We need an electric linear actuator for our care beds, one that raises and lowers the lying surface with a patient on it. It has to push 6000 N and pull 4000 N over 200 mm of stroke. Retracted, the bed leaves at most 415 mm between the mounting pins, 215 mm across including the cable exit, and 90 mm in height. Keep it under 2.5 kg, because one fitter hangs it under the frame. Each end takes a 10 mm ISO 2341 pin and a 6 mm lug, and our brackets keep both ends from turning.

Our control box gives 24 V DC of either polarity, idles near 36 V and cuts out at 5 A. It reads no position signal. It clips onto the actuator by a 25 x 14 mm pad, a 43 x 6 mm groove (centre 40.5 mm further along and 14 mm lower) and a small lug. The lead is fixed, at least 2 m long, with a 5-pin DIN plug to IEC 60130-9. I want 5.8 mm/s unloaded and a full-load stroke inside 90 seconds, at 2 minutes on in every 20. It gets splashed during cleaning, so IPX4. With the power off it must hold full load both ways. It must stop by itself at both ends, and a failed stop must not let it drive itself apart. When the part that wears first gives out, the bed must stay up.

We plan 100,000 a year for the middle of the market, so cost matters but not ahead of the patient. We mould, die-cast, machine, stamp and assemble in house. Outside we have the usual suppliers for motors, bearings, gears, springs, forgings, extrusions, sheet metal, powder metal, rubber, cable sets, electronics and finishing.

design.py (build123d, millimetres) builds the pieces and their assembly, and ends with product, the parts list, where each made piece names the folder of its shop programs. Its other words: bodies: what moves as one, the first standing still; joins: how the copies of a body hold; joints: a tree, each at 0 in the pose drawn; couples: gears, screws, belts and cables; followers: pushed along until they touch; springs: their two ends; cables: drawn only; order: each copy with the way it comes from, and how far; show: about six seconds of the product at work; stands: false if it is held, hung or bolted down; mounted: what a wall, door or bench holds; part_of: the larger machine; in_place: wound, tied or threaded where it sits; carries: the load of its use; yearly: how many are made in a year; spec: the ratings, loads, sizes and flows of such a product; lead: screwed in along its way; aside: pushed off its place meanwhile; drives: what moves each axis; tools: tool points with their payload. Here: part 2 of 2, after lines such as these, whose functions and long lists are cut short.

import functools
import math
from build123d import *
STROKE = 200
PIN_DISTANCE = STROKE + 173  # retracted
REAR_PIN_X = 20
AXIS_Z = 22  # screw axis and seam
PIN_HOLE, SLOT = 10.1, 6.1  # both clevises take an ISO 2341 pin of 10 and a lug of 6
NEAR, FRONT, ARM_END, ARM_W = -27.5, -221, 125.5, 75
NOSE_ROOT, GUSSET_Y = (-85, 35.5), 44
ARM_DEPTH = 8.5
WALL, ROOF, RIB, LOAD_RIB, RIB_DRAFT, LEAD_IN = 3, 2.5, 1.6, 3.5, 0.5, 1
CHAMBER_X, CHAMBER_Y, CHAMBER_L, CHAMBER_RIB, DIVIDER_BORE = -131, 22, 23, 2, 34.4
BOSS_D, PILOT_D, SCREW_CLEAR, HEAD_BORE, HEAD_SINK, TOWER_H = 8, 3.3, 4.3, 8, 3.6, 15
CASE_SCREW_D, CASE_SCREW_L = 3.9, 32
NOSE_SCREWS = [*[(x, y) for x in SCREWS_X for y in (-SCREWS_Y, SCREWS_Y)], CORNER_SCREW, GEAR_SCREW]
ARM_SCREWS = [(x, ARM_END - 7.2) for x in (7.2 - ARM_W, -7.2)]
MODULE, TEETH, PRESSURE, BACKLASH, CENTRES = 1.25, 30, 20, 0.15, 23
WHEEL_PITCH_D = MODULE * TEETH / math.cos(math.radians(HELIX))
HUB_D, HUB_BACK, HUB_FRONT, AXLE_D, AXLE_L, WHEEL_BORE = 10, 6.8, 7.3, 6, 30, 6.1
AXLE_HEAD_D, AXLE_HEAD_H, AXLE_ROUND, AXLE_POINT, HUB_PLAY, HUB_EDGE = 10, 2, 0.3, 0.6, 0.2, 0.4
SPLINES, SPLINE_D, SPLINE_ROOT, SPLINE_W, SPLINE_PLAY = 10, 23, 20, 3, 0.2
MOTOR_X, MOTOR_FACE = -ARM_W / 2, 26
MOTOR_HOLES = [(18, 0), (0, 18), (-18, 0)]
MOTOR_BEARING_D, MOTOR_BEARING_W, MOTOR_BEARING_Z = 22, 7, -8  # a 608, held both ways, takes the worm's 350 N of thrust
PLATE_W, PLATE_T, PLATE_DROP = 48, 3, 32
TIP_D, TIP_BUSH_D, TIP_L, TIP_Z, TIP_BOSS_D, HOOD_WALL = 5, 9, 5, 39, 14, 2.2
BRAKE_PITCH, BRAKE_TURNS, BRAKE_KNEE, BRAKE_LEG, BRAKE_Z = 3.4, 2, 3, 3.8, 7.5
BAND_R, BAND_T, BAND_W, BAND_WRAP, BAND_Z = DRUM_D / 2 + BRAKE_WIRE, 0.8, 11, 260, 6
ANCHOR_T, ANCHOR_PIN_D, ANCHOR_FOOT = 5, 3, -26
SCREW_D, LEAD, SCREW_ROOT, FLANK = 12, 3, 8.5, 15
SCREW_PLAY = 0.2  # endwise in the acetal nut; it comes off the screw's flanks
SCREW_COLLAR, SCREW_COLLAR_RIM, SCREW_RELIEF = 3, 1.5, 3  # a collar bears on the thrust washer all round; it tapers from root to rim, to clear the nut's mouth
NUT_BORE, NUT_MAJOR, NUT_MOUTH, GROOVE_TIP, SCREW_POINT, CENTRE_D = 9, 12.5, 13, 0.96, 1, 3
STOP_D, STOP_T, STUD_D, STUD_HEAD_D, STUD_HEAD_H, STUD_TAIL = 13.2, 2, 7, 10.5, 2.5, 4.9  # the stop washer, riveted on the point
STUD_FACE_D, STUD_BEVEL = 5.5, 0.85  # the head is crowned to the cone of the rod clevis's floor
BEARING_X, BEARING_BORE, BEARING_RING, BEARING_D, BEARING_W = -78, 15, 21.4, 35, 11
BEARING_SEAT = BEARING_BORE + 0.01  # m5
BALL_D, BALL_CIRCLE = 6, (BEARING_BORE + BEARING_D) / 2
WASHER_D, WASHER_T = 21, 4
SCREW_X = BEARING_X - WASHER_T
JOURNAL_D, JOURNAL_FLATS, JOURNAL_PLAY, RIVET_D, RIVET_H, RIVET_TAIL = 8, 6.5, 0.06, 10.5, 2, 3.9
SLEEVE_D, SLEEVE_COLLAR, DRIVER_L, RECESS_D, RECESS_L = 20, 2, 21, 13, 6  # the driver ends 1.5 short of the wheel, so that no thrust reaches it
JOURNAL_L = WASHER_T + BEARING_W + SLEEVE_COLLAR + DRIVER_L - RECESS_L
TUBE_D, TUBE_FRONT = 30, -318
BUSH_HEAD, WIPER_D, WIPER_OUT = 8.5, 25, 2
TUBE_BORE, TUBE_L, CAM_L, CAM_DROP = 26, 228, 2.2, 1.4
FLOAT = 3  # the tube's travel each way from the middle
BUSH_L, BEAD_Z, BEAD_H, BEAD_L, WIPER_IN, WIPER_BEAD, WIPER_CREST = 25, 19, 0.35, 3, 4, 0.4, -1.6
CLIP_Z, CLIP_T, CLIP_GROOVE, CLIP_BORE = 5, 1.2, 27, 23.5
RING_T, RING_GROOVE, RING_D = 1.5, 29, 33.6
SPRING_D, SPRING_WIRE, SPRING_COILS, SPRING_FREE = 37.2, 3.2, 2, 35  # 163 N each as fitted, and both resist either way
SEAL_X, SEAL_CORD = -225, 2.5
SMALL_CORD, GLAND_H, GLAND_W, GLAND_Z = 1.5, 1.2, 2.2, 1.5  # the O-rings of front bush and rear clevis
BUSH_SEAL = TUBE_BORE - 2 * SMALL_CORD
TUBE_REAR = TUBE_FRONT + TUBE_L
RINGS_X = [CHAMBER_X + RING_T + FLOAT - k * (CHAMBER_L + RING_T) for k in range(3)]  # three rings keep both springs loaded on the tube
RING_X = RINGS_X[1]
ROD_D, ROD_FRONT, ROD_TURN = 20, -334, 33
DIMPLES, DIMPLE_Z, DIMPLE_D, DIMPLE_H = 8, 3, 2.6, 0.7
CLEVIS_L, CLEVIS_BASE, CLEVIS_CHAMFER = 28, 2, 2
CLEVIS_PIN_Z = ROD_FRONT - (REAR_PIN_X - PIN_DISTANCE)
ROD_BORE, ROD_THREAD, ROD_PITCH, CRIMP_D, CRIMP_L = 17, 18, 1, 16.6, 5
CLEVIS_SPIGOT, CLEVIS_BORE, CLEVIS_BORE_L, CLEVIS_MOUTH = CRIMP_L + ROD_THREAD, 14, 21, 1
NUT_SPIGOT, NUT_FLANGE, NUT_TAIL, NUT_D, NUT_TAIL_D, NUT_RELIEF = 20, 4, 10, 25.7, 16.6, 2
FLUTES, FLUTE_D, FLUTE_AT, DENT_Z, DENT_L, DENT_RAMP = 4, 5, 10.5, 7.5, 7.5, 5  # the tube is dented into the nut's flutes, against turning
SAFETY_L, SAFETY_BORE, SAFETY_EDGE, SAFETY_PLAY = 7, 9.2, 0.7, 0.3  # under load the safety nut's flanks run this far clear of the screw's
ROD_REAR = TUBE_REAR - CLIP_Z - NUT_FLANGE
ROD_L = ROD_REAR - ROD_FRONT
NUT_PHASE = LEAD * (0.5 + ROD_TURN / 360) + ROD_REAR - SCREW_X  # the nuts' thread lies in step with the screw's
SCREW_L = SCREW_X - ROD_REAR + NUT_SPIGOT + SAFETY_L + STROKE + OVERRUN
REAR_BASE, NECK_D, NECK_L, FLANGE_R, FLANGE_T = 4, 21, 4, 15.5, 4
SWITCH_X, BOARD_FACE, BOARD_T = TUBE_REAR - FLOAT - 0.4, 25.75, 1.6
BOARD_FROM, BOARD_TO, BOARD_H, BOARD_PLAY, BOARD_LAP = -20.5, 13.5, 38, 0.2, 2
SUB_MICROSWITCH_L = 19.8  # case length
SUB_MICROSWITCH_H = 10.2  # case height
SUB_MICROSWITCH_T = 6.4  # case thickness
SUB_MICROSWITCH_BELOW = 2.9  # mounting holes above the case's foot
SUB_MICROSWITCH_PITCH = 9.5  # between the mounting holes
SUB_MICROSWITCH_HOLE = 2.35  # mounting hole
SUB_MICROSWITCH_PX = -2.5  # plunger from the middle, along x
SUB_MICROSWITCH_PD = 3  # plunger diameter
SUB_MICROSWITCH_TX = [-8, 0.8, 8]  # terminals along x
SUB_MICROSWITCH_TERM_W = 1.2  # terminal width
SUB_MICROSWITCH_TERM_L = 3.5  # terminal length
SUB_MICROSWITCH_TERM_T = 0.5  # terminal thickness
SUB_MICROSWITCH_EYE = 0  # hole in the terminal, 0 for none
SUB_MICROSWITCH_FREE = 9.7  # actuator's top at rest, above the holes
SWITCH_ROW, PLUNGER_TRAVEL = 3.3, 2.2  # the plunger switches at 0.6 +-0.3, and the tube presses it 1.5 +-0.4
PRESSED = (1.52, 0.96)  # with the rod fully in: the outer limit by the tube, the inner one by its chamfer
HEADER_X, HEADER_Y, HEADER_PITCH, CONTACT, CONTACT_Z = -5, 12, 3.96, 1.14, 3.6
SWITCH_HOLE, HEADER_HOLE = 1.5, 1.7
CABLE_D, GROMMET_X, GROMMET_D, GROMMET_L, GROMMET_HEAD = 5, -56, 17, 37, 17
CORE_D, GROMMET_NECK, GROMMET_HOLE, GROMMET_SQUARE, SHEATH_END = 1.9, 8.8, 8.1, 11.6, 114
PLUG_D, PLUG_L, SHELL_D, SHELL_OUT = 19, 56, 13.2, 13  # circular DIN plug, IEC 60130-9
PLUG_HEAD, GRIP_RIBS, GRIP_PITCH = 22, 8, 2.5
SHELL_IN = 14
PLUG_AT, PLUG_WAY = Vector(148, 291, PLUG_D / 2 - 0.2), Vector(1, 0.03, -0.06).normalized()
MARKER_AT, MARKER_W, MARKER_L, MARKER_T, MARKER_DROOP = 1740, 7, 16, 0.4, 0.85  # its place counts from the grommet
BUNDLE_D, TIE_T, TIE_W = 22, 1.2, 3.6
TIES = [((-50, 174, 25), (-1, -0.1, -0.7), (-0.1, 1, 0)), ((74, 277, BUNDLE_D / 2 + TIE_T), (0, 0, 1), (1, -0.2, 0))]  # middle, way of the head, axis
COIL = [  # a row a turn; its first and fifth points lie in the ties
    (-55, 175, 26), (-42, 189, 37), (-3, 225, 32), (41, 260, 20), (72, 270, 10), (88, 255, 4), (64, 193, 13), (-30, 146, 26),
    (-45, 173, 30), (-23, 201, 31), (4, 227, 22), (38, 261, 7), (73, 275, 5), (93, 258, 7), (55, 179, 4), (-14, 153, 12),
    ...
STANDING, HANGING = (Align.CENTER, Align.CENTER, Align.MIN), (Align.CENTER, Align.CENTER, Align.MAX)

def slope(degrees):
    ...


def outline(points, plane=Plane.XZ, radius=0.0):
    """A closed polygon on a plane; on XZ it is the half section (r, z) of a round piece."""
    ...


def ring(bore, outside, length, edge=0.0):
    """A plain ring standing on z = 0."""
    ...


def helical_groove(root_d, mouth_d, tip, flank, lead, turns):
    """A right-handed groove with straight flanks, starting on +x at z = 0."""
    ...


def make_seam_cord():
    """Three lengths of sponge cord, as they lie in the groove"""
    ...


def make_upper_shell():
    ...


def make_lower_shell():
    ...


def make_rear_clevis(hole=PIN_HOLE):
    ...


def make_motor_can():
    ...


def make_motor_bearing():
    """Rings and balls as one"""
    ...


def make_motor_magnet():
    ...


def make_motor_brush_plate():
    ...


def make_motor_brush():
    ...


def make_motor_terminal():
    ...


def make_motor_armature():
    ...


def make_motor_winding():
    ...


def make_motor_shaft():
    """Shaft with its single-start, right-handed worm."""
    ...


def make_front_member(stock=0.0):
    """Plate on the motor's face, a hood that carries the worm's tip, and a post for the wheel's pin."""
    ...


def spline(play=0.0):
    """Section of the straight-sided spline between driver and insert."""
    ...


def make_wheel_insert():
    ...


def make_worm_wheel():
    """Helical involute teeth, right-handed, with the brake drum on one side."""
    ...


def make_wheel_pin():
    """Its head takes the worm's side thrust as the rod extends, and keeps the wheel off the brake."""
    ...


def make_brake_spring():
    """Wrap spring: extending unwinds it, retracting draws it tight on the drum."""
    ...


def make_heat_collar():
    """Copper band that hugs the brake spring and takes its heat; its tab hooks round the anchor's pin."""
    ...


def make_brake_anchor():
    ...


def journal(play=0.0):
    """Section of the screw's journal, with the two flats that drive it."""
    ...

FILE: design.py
def make_lead_screw(riveted=True):
    r, neck, start = SCREW_D / 2, SCREW_ROOT / 2 - 0.1, SCREW_COLLAR + SCREW_RELIEF
    stud, head, seat, run_out = STUD_D / 2, STUD_HEAD_D / 2, SCREW_L + STOP_T, start - SCREW_RELIEF / 2
    end = seat + (STUD_HEAD_H if riveted else STUD_TAIL)
    groove = helical_groove(SCREW_ROOT, SCREW_D + 0.4, GROOVE_TIP + SCREW_PLAY, FLANK, LEAD, math.ceil(SCREW_L / LEAD))
    with BuildPart() as screw:
        revolve(outline([(0, 0), (r - 0.3, 0), (r, 0.3), (r, SCREW_COLLAR_RIM), (neck, SCREW_COLLAR), (neck, start), (r, start), (r, SCREW_L - SCREW_POINT), (r - SCREW_POINT, SCREW_L), (0, SCREW_L)], Plane.YZ))
        with Locations(Location((0, 0, run_out), (0, 0, 360 * run_out / LEAD))):
            add(groove, mode=Mode.SUBTRACT)
        rim = [(stud, seat), (head, seat), (head, end - STUD_BEVEL), (STUD_FACE_D / 2, end)] if riveted else [(stud, end - 0.3), (stud - 0.3, end)]
        revolve(outline([(0, SCREW_L), (stud, SCREW_L), *rim, (CENTRE_D / 2, end), (0, end - CENTRE_D / 2 / slope(30))]))
        with BuildPart():
            Cylinder((JOURNAL_D - JOURNAL_PLAY) / 2, WASHER_T - 0.2, align=HANGING)
            extrude(journal(JOURNAL_PLAY), -JOURNAL_L - (0 if riveted else RIVET_TAIL))
            if riveted:
                with Locations((0, 0, -JOURNAL_L)):
                    Cylinder(RIVET_D / 2, RIVET_H, align=HANGING)
    return screw.part


def make_stop_washer():
    """Should the outer limit fail, the safety nut runs against it and stalls the motor."""
    return ring(STUD_D + 0.1, STOP_D, STOP_T)


def make_thrust_washer():
    return ring(JOURNAL_D + 0.1, WASHER_D, WASHER_T)


def make_bearing_inner_ring():
    """With balls and cage as one ring"""
    with BuildPart() as inner:
        add(ring(BEARING_BORE, BEARING_RING, BEARING_W))
        with Locations((0, 0, BEARING_W / 2)):
            Torus(BALL_CIRCLE / 2, BALL_D / 2)
    return inner.part


def make_bearing_outer_ring():
    with BuildPart() as outer:
        add(ring(2 * BALL_CIRCLE - BEARING_RING, BEARING_D, BEARING_W, 0.3))
        with Locations((0, 0, BEARING_W / 2)):
            Torus(BALL_CIRCLE / 2, BALL_D / 2 + 0.02, mode=Mode.SUBTRACT)
    return outer.part


def make_bearing_sleeve(stock=0.0):
    """Fills the bearing's bore, and clamps its inner ring against the washer."""
    r, bore, end = BEARING_SEAT / 2 + stock, JOURNAL_D / 2, BEARING_W + SLEEVE_COLLAR
    with BuildPart() as sleeve:
        revolve(outline([(bore, 0.2), (r - 0.6, 0.2), (r - 0.2, 0.6), (r, 0.6), (r, BEARING_W), (SLEEVE_D / 2, BEARING_W), (SLEEVE_D / 2, end), (bore, end)]))
    return sleeve.part


def make_driver():
    r = SPLINE_D / 2
    with BuildPart() as driver:
        extrude(spline(), DRIVER_L)
        revolve(outline([(r - 1.1, DRIVER_L), (r + 1, DRIVER_L), (r + 1, DRIVER_L - 0.8), (r - 0.3, DRIVER_L - 0.8)]), mode=Mode.SUBTRACT)  # lead-in with a land
        extrude(journal(), DRIVER_L, mode=Mode.SUBTRACT)
        with Locations((0, 0, DRIVER_L)):
            Hole(RECESS_D / 2, RECESS_L)
    return driver.part


def nut_blank(stock=0.0):
    """With stock: as moulded, with draft on the spigot and from both ends of the bore."""
    thread, neck, tail, bore, mouth, back = ROD_THREAD / 2, CRIMP_D / 2, NUT_TAIL_D / 2, NUT_BORE / 2, NUT_MOUTH / 2, -NUT_FLANGE - NUT_TAIL
    spigot = [(thread + stock, 0), (thread, NUT_SPIGOT)] if stock else [(neck, 0), (neck, NUT_RELIEF), (thread, NUT_RELIEF), (thread, NUT_SPIGOT - 1), (thread - 1, NUT_SPIGOT)]
    with BuildPart() as blank:
        revolve(outline([(bore, back + mouth - bore), (mouth, back), (tail - 0.6, back), (tail, -NUT_FLANGE), (NUT_D / 2, -NUT_FLANGE), (NUT_D / 2 - 0.04, -0.5), (NUT_D / 2 - 0.5, 0), *spigot,
                         (mouth, NUT_SPIGOT), (bore, NUT_SPIGOT - mouth + bore), (bore - stock, (back + NUT_SPIGOT) / 2)], Plane.YZ))
        with Locations((0, 0, NUT_RELIEF + 1)), PolarLocations(FLUTE_AT, FLUTES, 180 / FLUTES):
            Cone(FLUTE_D / 2, FLUTE_D / 2 + NUT_SPIGOT * slope(0.6), NUT_SPIGOT, align=STANDING, mode=Mode.SUBTRACT)
    return blank.part


def nut_groove(z0, z1, origin=0.0, play=0.0):
    """The nuts' thread from z0 to z1, for a piece that lies origin ahead of the rod's rear end."""
    groove = helical_groove(NUT_MAJOR, NUT_BORE - 0.4, GROOVE_TIP + 2 * play, FLANK, LEAD, math.ceil((z1 - z0) / LEAD) + 3)
    return Pos(0, 0, z0 - 2 * LEAD + (NUT_PHASE - origin - z0) % LEAD) * groove


def make_nut():
    with BuildPart() as nut:
        add(nut_blank())
        add(nut_groove(-NUT_FLANGE - NUT_TAIL, NUT_SPIGOT), mode=Mode.SUBTRACT)
    return nut.part


def make_safety_nut():
    """It runs idle ahead of the acetal nut, and takes the load once that has worn or stripped."""
    r, bore, edge = ROD_THREAD / 2, SAFETY_BORE / 2, SAFETY_EDGE
    with BuildPart() as nut:
        revolve(outline([(bore, 0), (r - edge, 0), (r, edge), (r, SAFETY_L - edge), (r - edge, SAFETY_L), (bore, SAFETY_L)], Plane.YZ))
        add(nut_groove(0, SAFETY_L, NUT_SPIGOT, SAFETY_PLAY), mode=Mode.SUBTRACT)
    return nut.part


# ---------------------------------------------------------------- rod and guide tube
def make_rod_tube(crimped=True):
    r, thread, rear, front = ROD_D / 2, ROD_THREAD / 2, NUT_SPIGOT + SAFETY_L + 2, ROD_L - CLEVIS_SPIGOT - 2
    flute, z0, z1 = FLUTE_D / 2, DENT_Z, DENT_Z + DENT_L
    with BuildPart() as dent:
        revolve(outline([(0, z0 - DENT_RAMP), (flute - 1.3, z0 - DENT_RAMP), (flute + 0.03, z0), (flute + 0.11, z1), (flute - 1.3, z1 + DENT_RAMP), (0, z1 + DENT_RAMP)]))
    with BuildPart() as tube:
        revolve(outline([(thread, 0), (r - 0.2, 0), (r, 0.2), (r, ROD_L - 0.2), (r - 0.2, ROD_L), (thread, ROD_L), (thread, front), (ROD_BORE / 2, front), (ROD_BORE / 2, rear), (thread, rear)]))
        faces = ((CRIMP_D / 2, thread + 0.1, DIMPLE_D / 2 + 0.1, FLUTE_AT, Mode.ADD), (r - DIMPLE_H, r + 0.1, DIMPLE_D / 2, FLUTE_AT + 1.1, Mode.SUBTRACT))
        for tip, root, half, dent_at, mode in faces if crimped else ():
            with BuildPart(mode=Mode.PRIVATE) as dimple:
                revolve(outline([(tip, 0), (tip, 0.4), (root, half), (root, 0)]), Axis.X)
            with Locations((0, 0, ROD_L - DIMPLE_Z)), PolarLocations(0, DIMPLES, 180 / DIMPLES):  # a ring of dimples locks the clevis by its knurl
                add(dimple.part, mode=mode)
            with BuildPart(mode=mode):  # dents lock the nut by its flutes
                with PolarLocations(dent_at, FLUTES, 180 / FLUTES):
                    add(dent.part)
                Cylinder(root, ROD_L, mode=Mode.INTERSECT)
    return tube.part


def make_rod_clevis():
    r, thread, crimp, hole, floor = ROD_D / 2, ROD_THREAD / 2, CRIMP_D / 2, CLEVIS_BORE / 2, CLEVIS_BORE_L - CLEVIS_SPIGOT
    bore = [(0, floor + hole * slope(20)), (hole, floor), (hole, CLEVIS_MOUTH - CLEVIS_SPIGOT), (hole + CLEVIS_MOUTH, -CLEVIS_SPIGOT)]  # room and lead-in for the stop washer; its floor is the inner stop
    with BuildPart() as clevis:
        revolve(outline([*bore, (thread - 0.8, -CLEVIS_SPIGOT), (thread, 0.8 - CLEVIS_SPIGOT), (thread, -CRIMP_L), (crimp, -CRIMP_L), (crimp, 0), (r - 0.3, 0), (r, 0.3),
                         (r, CLEVIS_L - CLEVIS_CHAMFER), (r - CLEVIS_CHAMFER, CLEVIS_L), (0, CLEVIS_L)]))
        with Locations((0, 0, CLEVIS_BASE)):
            Box(SLOT, ROD_D, CLEVIS_L, align=STANDING, mode=Mode.SUBTRACT)
        with Locations((0, 0, CLEVIS_PIN_Z)):
            Cylinder(PIN_HOLE / 2, ROD_D + 2, rotation=(0, 90, 0), mode=Mode.SUBTRACT)
    return clevis.part


def make_guide_tube():
    """z runs forward from the rear end, whose chamfer works the limit switches."""
    r, bore = TUBE_D / 2, TUBE_BORE / 2
    with BuildPart() as tube:
        revolve(outline([(bore + 0.3, 0), (r - CAM_DROP, 0), (r, CAM_L), (r, TUBE_L - 0.3), (r - 0.3, TUBE_L), (bore + 0.5, TUBE_L), (bore, TUBE_L - 1), (bore, 0.3)]))
        with Locations((0, 0, CLIP_Z - CLIP_T - 0.1)):
            add(ring(TUBE_BORE - 1, CLIP_GROOVE, CLIP_T + 0.1), mode=Mode.SUBTRACT)
        with Locations(*[(0, 0, TUBE_REAR - x - 0.05) for x in RINGS_X]):
            add(ring(RING_GROOVE, TUBE_D + 1, RING_T + 0.1), mode=Mode.SUBTRACT)
        with Locations((0, 0, TUBE_L - BEAD_Z - BEAD_L)):
            add(ring(TUBE_BORE - 1, TUBE_BORE + 2 * BEAD_H + 0.2, BEAD_L + 0.05), mode=Mode.SUBTRACT)
    return tube.part


def wiper_bead(r):
    """Half section of the bead that keeps the wiper in the bush"""
    return [(r, 0.6 - WIPER_IN), (r + WIPER_BEAD, WIPER_CREST - 0.9), (r + WIPER_BEAD, WIPER_CREST), (r, WIPER_CREST + WIPER_BEAD)]


def front_bush_bore():
    r, seat = ROD_D / 2 + 0.1, WIPER_D / 2
    with BuildPart() as bore:
        revolve(outline([(0, -BUSH_L), (r + 0.7, -BUSH_L), (r + 0.27, 0.5 - BUSH_L), (r, BUSH_HEAD - WIPER_IN), (seat, BUSH_HEAD - WIPER_IN), *[(x, BUSH_HEAD + z) for x, z in wiper_bead(seat)], (seat, BUSH_HEAD), (0, BUSH_HEAD)]))
    return bore.part


def make_front_bush():
    r, sleeve = TUBE_D / 2, TUBE_BORE / 2
    with BuildPart() as bush:
        with BuildSketch(Plane.XZ) as section:
            Polygon((0, -BUSH_L), (sleeve - 0.5, -BUSH_L), (sleeve, 1 - BUSH_L), (sleeve, 0.2 - BEAD_Z - BEAD_L), (sleeve + BEAD_H, -BEAD_Z - 0.6), (sleeve + BEAD_H, -BEAD_Z), (sleeve, -BEAD_Z),
                    (sleeve, 0), (r, 0), (r, BUSH_HEAD), (0, BUSH_HEAD), align=None)
            fillet(section.vertices().group_by(Axis.Y)[-1].sort_by(Axis.X)[-1], 1.2)
        revolve()
        add(front_bush_bore(), mode=Mode.SUBTRACT)
        revolve(outline([(sleeve - GLAND_H, -GLAND_Z), (r, 0.15 - GLAND_Z), (r, -GLAND_Z - GLAND_W - 0.15), (sleeve - GLAND_H, -GLAND_Z - GLAND_W)]), mode=Mode.SUBTRACT)
        with Locations((0, 0, -BUSH_L)):  # slits let the bead spring in, until the rod is through
            Box(TUBE_D, 2, BUSH_L - 6, align=STANDING, mode=Mode.SUBTRACT)
    return bush.part


def make_wiper():
    r, rod = WIPER_D / 2, ROD_D / 2
    with BuildPart() as wiper:
        revolve(outline([(rod + 0.4, -WIPER_IN), (r - 0.3, -WIPER_IN), *wiper_bead(r + 0.2), (r + 0.2, 0), (rod + 0.9, WIPER_OUT), (rod - 0.25, WIPER_OUT), (rod + 0.3, 0)]))
    return wiper.part


def make_centring_spring():
    return ring(SPRING_D - 2 * SPRING_WIRE, SPRING_D, CHAMBER_L - FLOAT)


def make_front_spring():
    return make_centring_spring()


def make_rear_spring():
    return make_centring_spring()


def make_o_ring(bore, cord):
    with BuildPart() as seal:
        Torus((bore + cord) / 2, cord / 2)
    return seal.part


# ---------------------------------------------------------------- electrics
SWITCHES = [Rot(0, 0, turn) * Pos(0, SUB_MICROSWITCH_T / 2 - SWITCH_ROW, BOARD_T + SUB_MICROSWITCH_BELOW) * Rot(90, 0, 0) for turn in (0, 180)]  # extended, retracted
HEADERS = [Pos(HEADER_X, y, BOARD_T) for y in (-HEADER_Y, HEADER_Y)]  # supply, motor


def make_switch_board():
    with BuildPart() as board:
        with BuildSketch():
            with Locations(((BOARD_FROM + BOARD_TO) / 2, 0)):
                Rectangle(BOARD_TO - BOARD_FROM, BOARD_H)
            with Locations(*[(s * x, -s * SWITCH_ROW) for s in (1, -1) for x in SUB_MICROSWITCH_TX]):
                Circle(SWITCH_HOLE / 2, mode=Mode.SUBTRACT)
            with Locations((HEADER_X, -HEADER_Y), (HEADER_X, HEADER_Y)), GridLocations(1, HEADER_PITCH, 1, 2):
                Circle(HEADER_HOLE / 2, mode=Mode.SUBTRACT)
        extrude(amount=BOARD_T)
    return board.part


def make_sub_microswitch_case():
    top = SUB_MICROSWITCH_H - SUB_MICROSWITCH_BELOW
    with BuildPart() as case:
        with Locations((0, top - SUB_MICROSWITCH_H / 2, SUB_MICROSWITCH_T / 2)):
            Box(SUB_MICROSWITCH_L, SUB_MICROSWITCH_H, SUB_MICROSWITCH_T)
        chamfer(case.edges().filter_by(Axis.Z), 0.4)
        with Locations((-SUB_MICROSWITCH_PITCH / 2, 0, SUB_MICROSWITCH_T / 2), (SUB_MICROSWITCH_PITCH / 2, 0, SUB_MICROSWITCH_T / 2)):
            Cylinder(SUB_MICROSWITCH_HOLE / 2, SUB_MICROSWITCH_T, mode=Mode.SUBTRACT)
        with Locations(Location((SUB_MICROSWITCH_PX, top, SUB_MICROSWITCH_T / 2), (90, 0, 0))):
            Cylinder(SUB_MICROSWITCH_PD / 2 + 0.05, 2 * (PLUNGER_TRAVEL + 1.2), mode=Mode.SUBTRACT)  # the plunger's guide
        with BuildSketch(Plane.XY.offset(SUB_MICROSWITCH_T - 1.2)):
            with Locations((0, top - SUB_MICROSWITCH_H / 2)):
                Rectangle(SUB_MICROSWITCH_L, SUB_MICROSWITCH_H)
                Rectangle(SUB_MICROSWITCH_L - 0.4, SUB_MICROSWITCH_H - 0.4, mode=Mode.SUBTRACT)
        extrude(amount=0.15, mode=Mode.SUBTRACT)  # joint of case and cover
    return case.part


def make_sub_microswitch_plunger():
    foot, r = SUB_MICROSWITCH_H - SUB_MICROSWITCH_BELOW - 1.2, SUB_MICROSWITCH_PD / 2
    middle = Plane((SUB_MICROSWITCH_PX, foot, SUB_MICROSWITCH_T / 2))
    with BuildPart() as plunger:
        with BuildSketch(middle) as section:
            Rectangle(r, SUB_MICROSWITCH_FREE - foot, align=Align.MIN)
            fillet(section.vertices().group_by(Axis.Y)[-1].sort_by(Axis.X)[-1], r - 0.01)  # domed, for the tube's chamfer
        revolve(axis=Axis(middle.origin, (0, 1, 0)))
    return plunger.part


def make_sub_microswitch_terminals():
    with BuildPart() as tabs:
        with Locations(*[(x, -SUB_MICROSWITCH_BELOW - SUB_MICROSWITCH_TERM_L / 2, SUB_MICROSWITCH_T / 2) for x in SUB_MICROSWITCH_TX]):
            Box(SUB_MICROSWITCH_TERM_T, SUB_MICROSWITCH_TERM_L, SUB_MICROSWITCH_TERM_W)
        if SUB_MICROSWITCH_EYE:
            with Locations(*[Location((x, -SUB_MICROSWITCH_BELOW - SUB_MICROSWITCH_TERM_L + 2.2, SUB_MICROSWITCH_T / 2), (0, 90, 0)) for x in SUB_MICROSWITCH_TX]):
                Cylinder(SUB_MICROSWITCH_EYE / 2, 2, mode=Mode.SUBTRACT)
    return tabs.part


def make_header():
    with BuildPart() as header:
        extrude(outline([(-2, 0), (2.5, 0), (2.5, 7.2), (9, 7.2), (9, 7.8), (8, 8.5), (-2, 8.5)]), HEADER_PITCH, both=True)  # wafer with its lock ramp
        with GridLocations(1, HEADER_PITCH, 1, 2):
            with Locations((0, 0, -3.4)):
                Box(CONTACT, CONTACT, 3.4, align=STANDING)
            with Locations((6, 0, CONTACT_Z)):
                Box(7.7, CONTACT, CONTACT)
    return header.part


def make_lead_plug():
    with BuildPart() as plug:
        extrude(outline([(2.5, 0.4), (13, 0.4), (13, 8.5), (11, 8.5), (10, 7.2), (2.5, 7.2)]), HEADER_PITCH, both=True)
        with GridLocations(1, HEADER_PITCH, 1, 2), Locations((6, 0, CONTACT_Z)):
            Box(8, CONTACT - 0.04, CONTACT - 0.04, mode=Mode.SUBTRACT)
    return plug.part


def make_grommet():
    """Moulded onto the cable; z runs outward from the arm's end face."""
    r, neck, cable, corner = GROMMET_D / 2, GROMMET_NECK / 2, CABLE_D / 2, GROMMET_D / 2 - 0.7
    with BuildPart() as grommet:
        with BuildSketch(Plane.XZ) as section:
            Polygon((cable, -WALL - 3.2), (corner, -WALL - 3), (corner, -WALL - 0.6), (neck, -WALL - 0.2), (neck, -0.1), (r, 0.1), (r, GROMMET_HEAD), (6.2, GROMMET_HEAD + 1), (4.7, GROMMET_L - 3), (5, GROMMET_L - 2.5), (4.8, GROMMET_L), (cable, GROMMET_L), align=None)
            fillet([v for v in section.vertices() if v.X > cable + 1 and round(v.Y) in (GROMMET_HEAD, GROMMET_L)], 1)
        revolve()
        with BuildSketch(Plane.XY.offset(-WALL)):  # the inner flange is square, so that the cable can't twist it
            Circle(r)
            Rectangle(GROMMET_SQUARE, GROMMET_SQUARE, 45, mode=Mode.SUBTRACT)
        extrude(amount=-2 * WALL, mode=Mode.SUBTRACT)
    return grommet.part


def make_plug_body():
    """Moulded over the insert and the cable's end; z = 0 is its front face."""
    r, cable, tail = PLUG_D / 2, CABLE_D / 2, -PLUG_HEAD - 2 - GRIP_RIBS * GRIP_PITCH
    head = [(r - 0.9, -0.2), (r - 0.5, -0.6), (r - 0.5, -3), (r, -3.4), (r, 5.5 - PLUG_HEAD), (r - 0.5, 5 - PLUG_HEAD), (r, 4.5 - PLUG_HEAD), (r, 0.5 - PLUG_HEAD), (r - 1.2, -PLUG_HEAD)]
    grip = [(r - 1.2 - 0.3 * k - dip, -PLUG_HEAD - 2 - GRIP_PITCH * k - dz) for k in range(GRIP_RIBS) for dip, dz in ((0, 0), (0.1, 0.8), (0.42, 1.7))]
    with BuildPart() as notch:
        revolve(outline([(cable + 1.1, -0.5), (r, -1.2), (r, 1.2), (cable + 1.1, 0.5)]), revolution_arc=120)
    with BuildPart() as body:
        revolve(outline([(SHELL_D / 2, 0), *head, *grip, (5.5, tail), (4, -PLUG_L), (cable, -PLUG_L), (cable, -SHELL_IN), (SHELL_D / 2, -SHELL_IN)]))
        with Locations(*[(0, 0, tail - 2 - 3.4 * k) for k in range(3)]), PolarLocations(0, 2, -60):  # notches let the tail bend
            add(notch.part, mode=Mode.SUBTRACT)
    return body.part


def make_plug_insert():
    with BuildPart() as insert:
        revolve(outline([(0, -SHELL_IN), (SHELL_D / 2, -SHELL_IN), (SHELL_D / 2, SHELL_OUT), (SHELL_D / 2 - 0.5, SHELL_OUT), (SHELL_D / 2 - 0.5, 2), (0, 2)]))
        with BuildSketch(), PolarLocations(3.5, 5, 0, 225):
            Circle(0.72)
        extrude(amount=SHELL_OUT - 1.5)
        with Locations((0, 0.9 - SHELL_D / 2, 0)):  # key
            Box(2.2, 1.2, SHELL_OUT, align=STANDING)
    return insert.part


def make_cable_marker():
    """A flag label wrapped round the cable."""
    with BuildPart() as marker:
        add(ring(CABLE_D, CABLE_D + 2 * MARKER_T, MARKER_W))
        with Locations((0, -CABLE_D / 2 - MARKER_T, 0)):
            Box(MARKER_L, MARKER_T - 0.1, MARKER_W, align=Align.MIN)
    return marker.part


def make_cable_tie():
    r = BUNDLE_D / 2
    with BuildPart() as tie:
        with Locations((r + 3, 0, 0)):
            Box(4.6, 6.4, 6.2)
        fillet(tie.edges(), 0.8)
        with Locations((r + 8, 0, 0)):  # the cut tail
            Box(7, TIE_T, TIE_W)
        with Locations((0, 0, -TIE_W / 2)):
            add(ring(BUNDLE_D, BUNDLE_D + 2 * TIE_T, TIE_W))
    return tie.part


# ---------------------------------------------------------------- standard parts
def make_pan_screw(d, length, head_d, head_h, point):
    with BuildPart() as screw:
        revolve(outline([(0, -length), (d / 2 - point / 2, -length), (d / 2, point - length), (d / 2, 0), (head_d / 2, 0), (head_d / 2, head_h), (0, head_h)]))
        fillet(screw.edges().group_by(Axis.Z)[-1], head_h / 2)
        for plane in (Plane.XZ, Plane.YZ):  # cross recess
            extrude(outline([(-0.6, 0.9), (0.6, 0.9), (2.1, head_h), (-2.1, head_h)], plane), 0.45, both=True, mode=Mode.SUBTRACT)
    return screw.part


def make_snap_ring(bore, outside, thick, gap):
    with BuildPart() as part:
        add(ring(bore, outside, thick))
        Box(outside, gap, thick, align=(Align.MIN, Align.CENTER, Align.MIN), mode=Mode.SUBTRACT)
    return part.part


# ---------------------------------------------------------------- places
def ahead(x, turn=0):
    """On the screw's axis, with the piece's z pointing forward and its x up."""
    return Pos(x, 0, AXIS_Z) * Rot(0, -90, 0) * Rot(0, 0, turn)


def behind(x):
    """On the screw's axis, with the piece's z pointing to the rear."""
    return Pos(x, 0, AXIS_Z) * Rot(0, 90, 0)


SEAM = Pos(0, 0, AXIS_Z)
MOTOR = Pos(MOTOR_X, MOTOR_FACE, AXIS_Z + CENTRES) * Rot(90, 0, 0)
BOARD = Pos(SWITCH_X, BOARD_FACE + BOARD_T, AXIS_Z) * Rot(90, 0, 0)
PLUG = Plane(PLUG_AT, (-PLUG_WAY.Y, PLUG_WAY.X, 0), PLUG_WAY).location


def on(place, *point):
    return list((place * Pos(*point)).position)


def coil_path():
    return Edge.make_spline([Vector(*p) for p in ((GROMMET_X, ARM_END + GROMMET_L, AXIS_Z), *COIL, on(PLUG, 0, 0, -PLUG_L))], [Vector(0, 1, 0), PLUG_WAY], scale=False)


def coil():
    """The cable's 2.25 m: from inside the grommet, round its coil and through both ties, into the plug."""
    path = coil_path()
    knots = [0, *[path.param_at_point(p) for p in COIL], 1]
    way = [(list(path @ t), list(path % t)) for t in sorted(knots + [(a + b) / 2 for a, b in zip(knots, knots[1:])])]
    return [([GROMMET_X, SHEATH_END, AXIS_Z], [0, 1, 0]), *way, (on(PLUG, 0, 0, -SHELL_IN), list(PLUG_WAY))]


def marker_place():
    path = coil_path()
    along = path % (MARKER_AT / path.length)
    return Plane(path @ (MARKER_AT / path.length), (along.Y, -along.X, -MARKER_DROOP), along).location


def supply_core(side):
    """From the sheath, low beside the motor and between bearing box and board post, to the lower plug."""
    x, plug = -ARM_W + 5.7 + side * 1.1, on(BOARD * HEADERS[0], 13, -side * HEADER_PITCH / 2, CONTACT_Z)
    arm = [([GROMMET_X + side, SHEATH_END, AXIS_Z], [0, -1, 0]), ([x, 88, AXIS_Z - 2], [0, -1, 0]), ([x, GUSSET_Y, AXIS_Z - 2], [0, -1, 0])]
    return [*arm, ([x, 30, plug[2] + 3], [0, -0.8, -0.6]), ([BEARING_X, plug[1], plug[2]], [-1, 0, 0]), (plug, [-1, 0, 0])]


def motor_lead(side):
    """From the upper plug, beside the motor, to its terminal."""
    tag, plug = on(MOTOR, -31, side * 2.5, -79), on(BOARD * HEADERS[1], 13, side * HEADER_PITCH / 2, CONTACT_Z)
    return [(plug, [1, 0, 0]), ([tag[0], 35, plug[2]], [0, 1, 0]), ([tag[0], 70, tag[2]], [0, 1, 0]), (tag, [0, 1, 0])]


if __name__ == "__main__":
    case_screw = make_pan_screw(CASE_SCREW_D, CASE_SCREW_L, 7.4, 3.2, 3.1)
    motor_screw = make_pan_screw(4, 8, 8, 3.1, 0.5)
    assembly = Compound(children=[
        SEAM * make_lower_shell(),  # Lower shell-1
        SEAM * make_upper_shell(),  # Upper shell-1
        SEAM * make_seam_cord(),  # Seam seal-1
        *[Location((x, y, AXIS_Z - depth + HEAD_SINK), (180, 0, 0)) * case_screw for places, depth in ((NOSE_SCREWS, AXIS_Z), (ARM_SCREWS, ARM_DEPTH)) for x, y in places],  # Housing screw
        behind(0) * make_rear_clevis(),  # Rear clevis-1
        MOTOR * make_motor_can(),  # Motor can-1
        MOTOR * Pos(0, 0, MOTOR_BEARING_Z) * make_motor_bearing(),  # Motor bearing-1

        *[MOTOR * Rot(0, 0, turn) * make_motor_magnet() for turn in (25, 205)],  # Motor magnet
        MOTOR * make_motor_brush_plate(),  # Motor brush plate-1
        *[MOTOR * Rot(0, 0, turn) * make_motor_brush() for turn in (0, 180)],  # Motor brush
        *[MOTOR * Pos(0, y) * make_motor_terminal() for y in (-2.5, 2.5)],  # Motor terminal
        MOTOR * make_motor_shaft(),  # Motor worm shaft-1
        MOTOR * make_motor_armature(),  # Motor armature-1
        MOTOR * make_motor_winding(),  # Motor winding-1
        MOTOR * make_front_member(),  # Front member-1
        MOTOR * Pos(0, 0, TIP_Z) * ring(TIP_D, TIP_BUSH_D, TIP_L, 0.3),  # Tip bush-1
        *[MOTOR * Pos(x, y, PLATE_T) * motor_screw for x, y in MOTOR_HOLES[:2]],  # Flange screw
        MOTOR * Pos(0, 0, PLATE_T + ANCHOR_T / 2) * make_brake_anchor(),  # Brake anchor-1
        MOTOR * Pos(*MOTOR_HOLES[-1], PLATE_T + ANCHOR_T) * make_pan_screw(4, 14, 8, 3.1, 0.5),  # Anchor screw-1
        ahead(MOTOR_X - HUB_FRONT - HUB_PLAY + AXLE_L) * make_wheel_pin(),  # Wheel pin-1
        ahead(MOTOR_X) * make_worm_wheel(),  # Worm wheel-1
        ahead(MOTOR_X) * make_wheel_insert(),  # Wheel insert-1
        ahead(MOTOR_X - BRAKE_Z) * make_brake_spring(),  # Brake spring-1
        ahead(MOTOR_X - BAND_Z) * make_heat_collar(),  # Heat collar-1
        behind(BEARING_X + BEARING_W + SLEEVE_COLLAR) * make_driver(),  # Driver-1
        behind(BEARING_X) * make_bearing_sleeve(),  # Bearing sleeve-1
        behind(BEARING_X) * make_bearing_inner_ring(),  # Bearing inner ring-1
        behind(BEARING_X) * make_bearing_outer_ring(),  # Bearing outer ring-1
        ahead(BEARING_X) * make_thrust_washer(),  # Thrust washer-1
        ahead(SCREW_X) * make_lead_screw(),  # Lead screw-1
        ahead(SCREW_X - SCREW_L) * make_stop_washer(),  # Stop washer-1
        ahead(ROD_REAR, ROD_TURN) * make_nut(),  # Nut-1
        ahead(ROD_REAR - NUT_SPIGOT, ROD_TURN) * make_safety_nut(),  # Safety nut-1
        ahead(ROD_REAR, ROD_TURN) * make_rod_tube(),  # Rod tube-1
        ahead(ROD_FRONT, ROD_TURN) * make_rod_clevis(),  # Rod clevis-1
        ahead(TUBE_REAR) * make_guide_tube(),  # Guide tube-1
        ahead(TUBE_FRONT) * make_front_bush(),  # Front bush-1
        ahead(TUBE_FRONT - BUSH_HEAD) * make_wiper(),  # Wiper-1
        ahead(TUBE_REAR - CLIP_Z + CLIP_T) * make_snap_ring(CLIP_BORE, CLIP_GROOVE, CLIP_T, 7),  # Stop clip-1
        *[ahead(x) * make_snap_ring(RING_GROOVE, RING_D, RING_T, 4) for x in RINGS_X],  # Centring ring
        ahead(CHAMBER_X) * make_rear_spring(),  # Rear spring-1
        ahead(CHAMBER_X - CHAMBER_L - RING_T) * make_front_spring(),  # Front spring-1
        ahead(SEAL_X) * make_o_ring(TUBE_D, SEAL_CORD),  # Tube seal-1
        ahead(TUBE_FRONT + GLAND_Z + GLAND_W / 2) * make_o_ring(BUSH_SEAL, SMALL_CORD),  # Bush seal-1
        ahead(-GLAND_W / 2) * make_o_ring(NECK_D, SMALL_CORD),  # Clevis seal-1
        BOARD * make_switch_board(),  # Switch board-1
        *[BOARD * place * make_sub_microswitch_case() for place in SWITCHES],  # Limit switch case
        *[BOARD * place * Pos(0, -pressed) * make_sub_microswitch_plunger() for place, pressed in zip(SWITCHES, PRESSED)],  # Limit switch plunger
        *[BOARD * place * make_sub_microswitch_terminals() for place in SWITCHES],  # Limit switch terminals
        *[BOARD * place * make_header() for place in HEADERS],  # Header
        *[BOARD * place * make_lead_plug() for place in HEADERS],  # Lead plug
        Location((GROMMET_X, ARM_END, AXIS_Z), (-90, 0, 45)) * make_grommet(),  # Grommet-1
        PLUG * make_plug_body(),  # Plug body-1
        PLUG * make_plug_insert(),  # Plug insert-1
        *[Plane(*tie).location * make_cable_tie() for tie in TIES],  # Cable tie
        marker_place() * make_cable_marker(),  # Cable marker-1
    ])


def made(name, material, finish, **more):
    return {name: {"folder": name.lower().replace(" ", "_"), "material": material, "finish": finish, **more}}


def bought(name, what, material, finish, grams, **more):
    return {name: {"bought": what, "material": material, "finish": finish, "grams": grams, **more}}


def thread(male, z0, z1, d=ROD_THREAD, pitch=ROD_PITCH, at=(0, 0)):
    return {"male": male, "d": d, "pitch": pitch, "from": [*at, z0], "to": [*at, z1]}


def both(name):
    return [f"{name}-1", f"{name}-2"]


def axis_at(x):
    return [x, 0, AXIS_Z]


DC_MOTOR = "permanent-magnet DC motor 24 V 4.5 A 108 W, 0.40 N m, 2400 rpm free, class F, with ball bearing and worm shaft m1.25 x 1"
MICROSWITCH = "sealed subminiature microswitch 20 x 10 x 6.4, long-travel domed plunger, 10 A 250 V AC, 6 A 30 V DC motor load, PCB"
THRUST_BEARING = "four-point contact ball bearing QJ 202, 15 x 35 x 11, C0 8.3 kN"  # static safety 2.4 at 6000 N, either way
LIGHT_GREY, CABLE_GREY = "#d3d6c6 plastic", "#bfbda4 plastic"
FORE, AFT, ABOVE, BELOW, NEARSIDE = [-1, 0, 0], [1, 0, 0], [0, 0, 1], [0, 0, -1], [0, -1, 0]
STATOR = ["Motor can-1", "Motor bearing-1", *both("Motor magnet"), "Motor brush plate-1", *both("Motor brush"), *both("Motor terminal")]
ROTOR = ["Motor worm shaft-1", "Motor armature-1", "Motor winding-1"]

product = {
    "name": "Electric linear actuator for care beds, 24 V, 6000 N, 200 mm",
    "yearly": 100000,
    "pieces": {
        **made("Lower shell", "PA6-GF30", LIGHT_GREY),
        **made("Upper shell", "PA6-GF30", LIGHT_GREY),
        **made("Rear clevis", "zinc", "#55564e paint"),
        **made("Front member", "aluminium A380", "aluminium"),
        **made("Brake anchor", "zinc", "zinc"),
        **made("Wheel pin", "cold-heading steel C10C", "steel"),
        **made("Wheel insert", "zinc", "zinc"),
        **made("Worm wheel", "acetal (POM)", "white plastic"),
        **made("Brake spring", "spring steel", "steel", flexible=True),
        **made("Heat collar", "copper", "copper"),
        **made("Driver", "sintered steel", "steel"),
        **made("Bearing sleeve", "sintered steel", "steel"),
        **made("Thrust washer", "steel C45", "steel"),
        **made("Lead screw", "quenched and tempered steel C45", "steel", set=True),  # 490 MPa, for the rivet that carries the outer stop
        **made("Stop washer", "steel C45", "steel"),
        **made("Nut", "acetal (POM)", "white plastic", threads=[thread(True, NUT_RELIEF, NUT_SPIGOT)]),  # 12 MPa on the flanks and 7 MPa of shear at 6000 N
        **made("Safety nut", "free-cutting steel 11SMnPb30", "steel", threads=[thread(True, 0, SAFETY_L)]),
        **made("Rod tube", "stainless steel 304", "polished stainless steel", set=True, threads=[thread(False, 0, NUT_SPIGOT + SAFETY_L + 2), thread(False, ROD_L, ROD_L - CLEVIS_SPIGOT - 2)]),
        **made("Rod clevis", "free-cutting steel 11SMnPb30", "zinc steel", threads=[thread(True, -CRIMP_L, -CLEVIS_SPIGOT)]),
        **made("Guide tube", "aluminium 6061-T6", "#cfd0cb paint"),
        **made("Front bush", "acetal (POM)", "#d5d6a2 plastic"),
        **made("Wiper", "TPU", "#d2c98c plastic"),
        **made("Front spring", "spring steel", "steel"),
        **made("Rear spring", "spring steel", "steel"),
        **made("Switch board", "FR4", "green plastic"),
        **made("Grommet", "TPU", CABLE_GREY),
        **made("Plug body", "PVC", CABLE_GREY),
        **bought("Motor can", DC_MOTOR, "steel", "zinc steel", 270, threads=[thread(False, 0, -8, 4, 0.7, at) for at in MOTOR_HOLES]),
        **bought("Motor bearing", DC_MOTOR, "bearing steel", "steel", 12),
        **bought("Motor magnet", DC_MOTOR, "ferrite", "dark grey paint", 56),
        **bought("Motor brush plate", DC_MOTOR, "pbt", "black plastic", 6),
        **bought("Motor brush", DC_MOTOR, "graphite", "dark grey paint", 1),
        **bought("Motor terminal", DC_MOTOR, "brass", "brass", 0.07),
        **bought("Motor worm shaft", DC_MOTOR, "hardened steel", "steel", 52),
        **bought("Motor armature", DC_MOTOR, "electrical steel", "blackened steel", 255),
        **bought("Motor winding", DC_MOTOR, "copper", "copper", 95),
        **bought("Tip bush", "sintered bronze bush 5 x 9 x 5", "sintered bronze SINT-A50, oil-soaked", "bronze", 1.45),
        **bought("Stop clip", "flat snap ring for bores SB 26, 1.2 thick", "spring steel", "blackened steel", 1.3, flexible=True),
        **bought("Centring ring", "flat snap ring for shafts SW 30, 1.5 thick", "spring steel", "blackened steel", 2.4, flexible=True),
        **bought("Limit switch case", MICROSWITCH, "pbt", "black plastic", 1.3),
        **bought("Limit switch plunger", MICROSWITCH, "pbt", "red plastic", 0.02),
        **bought("Limit switch terminals", MICROSWITCH, "brass", "silver-plated", 0.066),
        **bought("Header", "side-entry header JST S2P-VH, 2 poles, 10 A", "pa66", "white plastic", 0.8),
        **bought("Lead plug", "keyed plug JST VHR-2N, 2 poles, 10 A", "pa66", "white plastic", 0.7),
        **bought("Plug insert", "DIN plug insert with shell, 5 pins, IEC 60130-9, 24 V 6 A on paired pins", "brass", "chrome", 7),
        **bought("Cable tie", "cable tie 3.6 x 140, nylon, 180 N", "pa66", "black plastic", 0.5, flexible=True),
        **bought("Cable marker", "self-adhesive flag label 7 x 50, polyester", "pet", "white plastic", 0.1, flexible=True),
        **bought("Bearing inner ring", THRUST_BEARING, "bearing steel 100Cr6", "steel", 33),
        **bought("Bearing outer ring", THRUST_BEARING, "bearing steel 100Cr6", "steel", 25),
        **bought("Seam seal", "closed-cell silicone sponge cord 1.5, cut to length", "foam", "dark grey rubber", 0.6),
        "Tube seal": {"bought": f"ORING {TUBE_D}x{SEAL_CORD}"},
        "Bush seal": {"bought": f"ORING {BUSH_SEAL:g}x{SMALL_CORD}"},
        "Clevis seal": {"bought": f"ORING {NECK_D}x{SMALL_CORD}"},
        "Flange screw": {"bought": "ISO7045 M4x8"},  # with a thread-locking patch, as is the anchor screw
        "Anchor screw": {"bought": "ISO7045 M4x14"},
        "Housing screw": {"bought": f"TAPPING {CASE_SCREW_D}x{CASE_SCREW_L}"},  # with a sealing patch under the head
    },
    "bodies": {
        "housing": ["Lower shell-1"],
        "rod": ["Rod tube-1", "Nut-1", "Safety nut-1", "Rod clevis-1"],
        "screw": ["Lead screw-1", "Stop washer-1", "Thrust washer-1", "Bearing inner ring-1", "Bearing sleeve-1", "Driver-1", "Wheel insert-1", "Worm wheel-1"],  # the wheel floats endwise on the spline
        "rotor": ROTOR,
        "guide": ["Guide tube-1", "Front bush-1", "Wiper-1", "Bush seal-1", "Stop clip-1", "Centring ring-1", "Centring ring-2", "Centring ring-3"],
        "outer limit": ["Limit switch plunger-1"],
        "inner limit": ["Limit switch plunger-2"],
    },
    "joins": [
        ["Wheel pin-1", "Front member-1", "press"],
        ["Tip bush-1", "Front member-1", "press"],  # sold oversize, r7 for an H7 seat; drawn at its nominal size
        ["Worm wheel-1", "Wheel insert-1", "overmould"],
        ["Bearing inner ring-1", "Bearing sleeve-1", "press"],
        ["Lead screw-1", "Driver-1", "stake"],
        ["Lead screw-1", "Stop washer-1", "stake"],
        ["Rod tube-1", "Nut-1", "crimp"],
        ["Rod tube-1", "Rod clevis-1", "crimp"],
        ["Front bush-1", "Guide tube-1", "snap"],
        ["Wiper-1", "Front bush-1", "snap"],
        ["Plug body-1", "Plug insert-1", "overmould"],
        *[[copy, "Switch board-1", "solder"] for copy in both("Limit switch terminals") + both("Header")],
        *[[plug, header, "press"] for plug, header in zip(both("Lead plug"), both("Header"))],  # sprung contacts and a latch
    ],
    "joints": [
        {"name": "stroke", "type": "slide", "on": "housing", "moves": "rod", "at": axis_at(TUBE_FRONT), "axis": FORE, "range": [0, STROKE]},  # the rod is round, and only the bed's pin keeps it from turning
        {"name": "screw", "type": "hinge", "on": "housing", "moves": "screw", "at": axis_at(BEARING_X + BEARING_W / 2), "axis": AFT},
        {"name": "motor", "type": "hinge", "on": "housing", "moves": "rotor", "at": on(MOTOR, 0, 0, 0), "axis": NEARSIDE},
        {"name": "float", "type": "slide", "on": "housing", "moves": "guide", "at": axis_at(RING_X), "axis": FORE, "range": [0, 2 * FLOAT]},
        *[{"name": name, "type": "slide", "on": "housing", "moves": name, "at": on(BOARD * place, SUB_MICROSWITCH_PX, SUB_MICROSWITCH_FREE, SUB_MICROSWITCH_T / 2), "axis": NEARSIDE, "range": [pressed - PLUNGER_TRAVEL, pressed]} for name, place, pressed in zip(("outer limit", "inner limit"), SWITCHES, PRESSED)],
    ],
    "couples": [
        {"follows": "screw", "drive": "stroke", "ratio": 360 / LEAD, "between": ["Lead screw-1", "Nut-1"]},
        {"follows": "motor", "drive": "screw", "ratio": -TEETH, "between": ["Motor worm shaft-1", "Worm wheel-1"]},
    ],
    "followers": [
        # The nut draws the tube 3 back by the clip in the first 3 of the stroke, and pushes it 3 forward by the bush in the last 3.
        {"joint": "float", "between": ["Stop clip-1", "Nut-1"], "toward": 1},
        {"joint": "outer limit", "between": ["Limit switch plunger-1", "Guide tube-1"], "toward": 1},
        {"joint": "inner limit", "between": ["Limit switch plunger-2", "Guide tube-1"], "toward": 1},
    ],
    "springs": [  # 23 long between their rings in mid travel; whichever way the tube goes, a ring squeezes each against a rib, to 20
        {"copy": "Rear spring-1", "from": ["housing", axis_at(CHAMBER_X)], "to": ["guide", axis_at(RING_X)]},
        {"copy": "Front spring-1", "from": ["housing", axis_at(CHAMBER_X - CHAMBER_L - RING_T)], "to": ["guide", axis_at(RINGS_X[2])]},
    ],
    # With a friction of 0.1 throughout, 6000 N asks 6.2 N m of the screw and 0.4 of bearing, pin and brake; 0.40 N m, less the motor's bushes, x 30 x 0.59 gives 6.7.
    # The screw's 5.2 degrees lock it both ways from a friction of 0.09; below that, the brake helps in push only. The speed is unloaded, with the control box idling near 36 V; at full load it is about 2.9.
    "drives": [{"joint": "stroke", "by": ["Motor can-1", "Motor worm shaft-1"], "rated": 6000, "peak": 7000, "speed": 5.8, "brake": True}],
    "tools": [{"on": "Rod clevis-1", "at": axis_at(REAR_PIN_X - PIN_DISTANCE), "payload_kg": 600}],
    # One rail: 24 V DC of either polarity, 4.5 A at full load, from the bed's control box through the DIN plug; the box holds the fuse, the stop and the cut-out at 5 A.
    # The cable's two cores (0.75 mm2) plug into J1 of the switch board. There both limit switches (6 A DC) lie in series with the motor, each bridged by a diode (5 A).
    # A switch that trips shorts the motor through a second diode, which brakes it; a suppressor diode across the motor takes the winding's energy meanwhile.
    # Two leads run from J2 to the motor's terminals, where they are soldered. The wrap-spring brake is mechanical, and this version has no encoder.
    "cables": [
        {"d": CABLE_D, "finish": CABLE_GREY, "through": [["housing", *p] for p in coil()]},
        *[{"d": CORE_D, "finish": finish, "through": [["housing", *p] for p in supply_core(side)]} for side, finish in ((-1, "brown plastic"), (1, "blue plastic"))],
        *[{"d": CORE_D, "finish": finish, "through": [["housing", *p] for p in motor_lead(side)]} for side, finish in ((-1, "red plastic"), (1, "black plastic"))],
    ],
    "order": [
        {"group": "rod", "steps": [
            {"put": ["Rod tube-1"]},
            {"put": ["Safety nut-1"], "from": AFT, "travel": 35},  # with a thread-locking patch; a threaded mandrel drives both nuts and keeps them in step
            {"put": ["Nut-1"], "from": AFT, "travel": 30},
        ]},
        {"group": "bearing", "steps": [
            {"put": ["Bearing sleeve-1"]},
            {"put": ["Bearing inner ring-1", "Bearing outer ring-1"], "from": FORE, "travel": 20},
        ]},
        {"group": "spindle", "steps": [
            {"put": ["Lead screw-1"]},
            {"put": ["Thrust washer-1"], "from": AFT, "travel": 40},
            {"put": ["@bearing"], "from": AFT, "travel": 40},
            {"put": ["Driver-1"], "from": AFT, "travel": 30},
        ]},
        {"group": "bush", "steps": [
            {"put": ["Front bush-1"]},
            {"put": ["Wiper-1"], "from": FORE, "travel": 15},
            {"put": ["Bush seal-1"], "from": AFT, "travel": 30},
        ]},
        {"group": "clevis", "steps": [
            {"put": ["Rear clevis-1"]},
            {"put": ["Clevis seal-1"], "from": AFT, "travel": 40},
        ]},
        {"group": "plug", "steps": [
            {"put": ["Plug insert-1"]},
            {"put": ["Plug body-1"], "from": list(-PLUG_WAY), "travel": 25},  # moulded over insert and cable
        ]},
        {"group": "tube", "steps": [
            {"put": ["Guide tube-1"]},
            {"put": ["@bush"], "from": FORE, "travel": 35},
            {"put": ["@rod"], "from": AFT, "travel": 285},
            {"put": ["Stop clip-1"], "from": AFT, "travel": 15},
            {"put": ["Centring ring-3"], "from": AFT, "travel": 95},
            {"put": ["Front spring-1"], "from": AFT, "travel": 95},
            {"put": ["Centring ring-2"], "from": AFT, "travel": 70},
            {"put": ["Rear spring-1"], "from": AFT, "travel": 70},
            {"put": ["Centring ring-1"], "from": AFT, "travel": 45},
            {"put": ["Tube seal-1"], "from": FORE, "travel": 150},
            {"put": ["@spindle"], "from": AFT, "travel": SCREW_L + 10, "lead": LEAD, "at": axis_at(0)},
            {"put": ["Stop washer-1"], "from": FORE, "travel": 15},  # riveted through the rod's open end
            {"put": ["Rod clevis-1"], "from": FORE, "travel": 30},
        ]},
        {"group": "wheel", "steps": [
            {"put": ["Wheel insert-1"]},
            {"put": ["Worm wheel-1"], "from": AFT, "travel": 25},  # moulded over the insert
        ]},
        {"group": "member", "steps": [
            {"put": ["Front member-1"]},
            {"put": ["Tip bush-1"], "from": NEARSIDE, "travel": 15},
            {"put": ["@wheel"], "from": FORE, "travel": 40},
            {"put": ["Wheel pin-1"], "from": FORE, "travel": 55},  # pressed in through the greased hub, against a 0.35 feeler between hub and post
        ]},
        {"group": "board", "steps": [
            {"put": ["Switch board-1"]},
            *[{"put": [f"Limit switch {part}-{k}" for part in ("case", "plunger", "terminals")], "from": NEARSIDE, "travel": 20} for k in (1, 2)],
            {"put": both("Header"), "from": NEARSIDE, "travel": 20},
            {"put": both("Lead plug"), "from": AFT, "travel": 20},  # they come on their leads, just before the drive is laid in
        ]},
        {"group": "drive", "steps": [
            {"put": STATOR + ROTOR},
            {"put": ["@member"], "from": NEARSIDE, "travel": 55, "lead": math.pi * WHEEL_PITCH_D / TEETH, "at": on(MOTOR, 0, 0, 0)},  # the wheel rolls onto the worm
            {"put": both("Flange screw"), "from": NEARSIDE, "travel": 55},
            {"put": ["Brake spring-1"], "from": FORE, "travel": 30},
            {"put": ["Heat collar-1"], "from": FORE, "travel": 30},
            {"put": ["Brake anchor-1"], "from": FORE, "travel": 30},
            {"put": ["Anchor screw-1"], "from": NEARSIDE, "travel": 55},
            {"put": ["@tube"], "from": FORE, "travel": 40},
        ]},
        {"group": "lid", "steps": [
            {"put": ["Upper shell-1"]},
            {"put": ["Seam seal-1"], "from": BELOW, "travel": 10},
        ]},
        {"put": ["Lower shell-1"]},
        {"put": ["Grommet-1"], "from": ABOVE, "travel": 35},
        {"put": ["@plug"], "from": ABOVE, "travel": 35},  # it comes with the grommet, on one cable
        {"put": ["@board"], "from": ABOVE, "travel": 45},
        {"put": ["@drive"], "from": ABOVE, "travel": 60, "aside": {"Limit switch plunger-2": [0, 0.5, 0]}},  # screw, worm and brake greased; the rod stands a little out, so that the springs lie between their rings
        {"put": ["@clevis"], "from": ABOVE, "travel": 75},
        {"put": ["@lid"], "from": ABOVE, "travel": 70},
        {"put": [f"Housing screw-{k + 1}" for k in range(len(NOSE_SCREWS + ARM_SCREWS))], "from": BELOW, "travel": 55},
        {"put": both("Cable tie"), "in_place": "tied"},
        {"put": ["Cable marker-1"], "in_place": "wound"},
    ],
    "show": [
        {"move": {"stroke": STROKE}, "seconds": 3, "steady": True},
        {"move": {"stroke": 0}, "seconds": 3, "steady": True},
    ],
    "carries": [{"on": ["Rod clevis-1"], "newtons": 6000, "way": AFT}],
    "stands": False,
    "mounted": ["Rear clevis-1"],  # it pivots on the bed's pins at both clevises
    "part_of": "care bed",
    "spec": {
        "grams": 2000,
        "volts": 24,
        "watts": 108,
        "work": [{"drive": "stroke", "by": "motor", "out": "stroke", "travel": STROKE, "newtons": 6000, "rated": 6100}],  # the motor's rated torque, given as thrust at the rod
        "loads": [{"on": "Rod clevis-1", "newtons": newtons, "way": way, "at": axis_at(REAR_PIN_X - PIN_DISTANCE)} for newtons, way in ((6000, AFT), (4000, FORE))],
    },
}
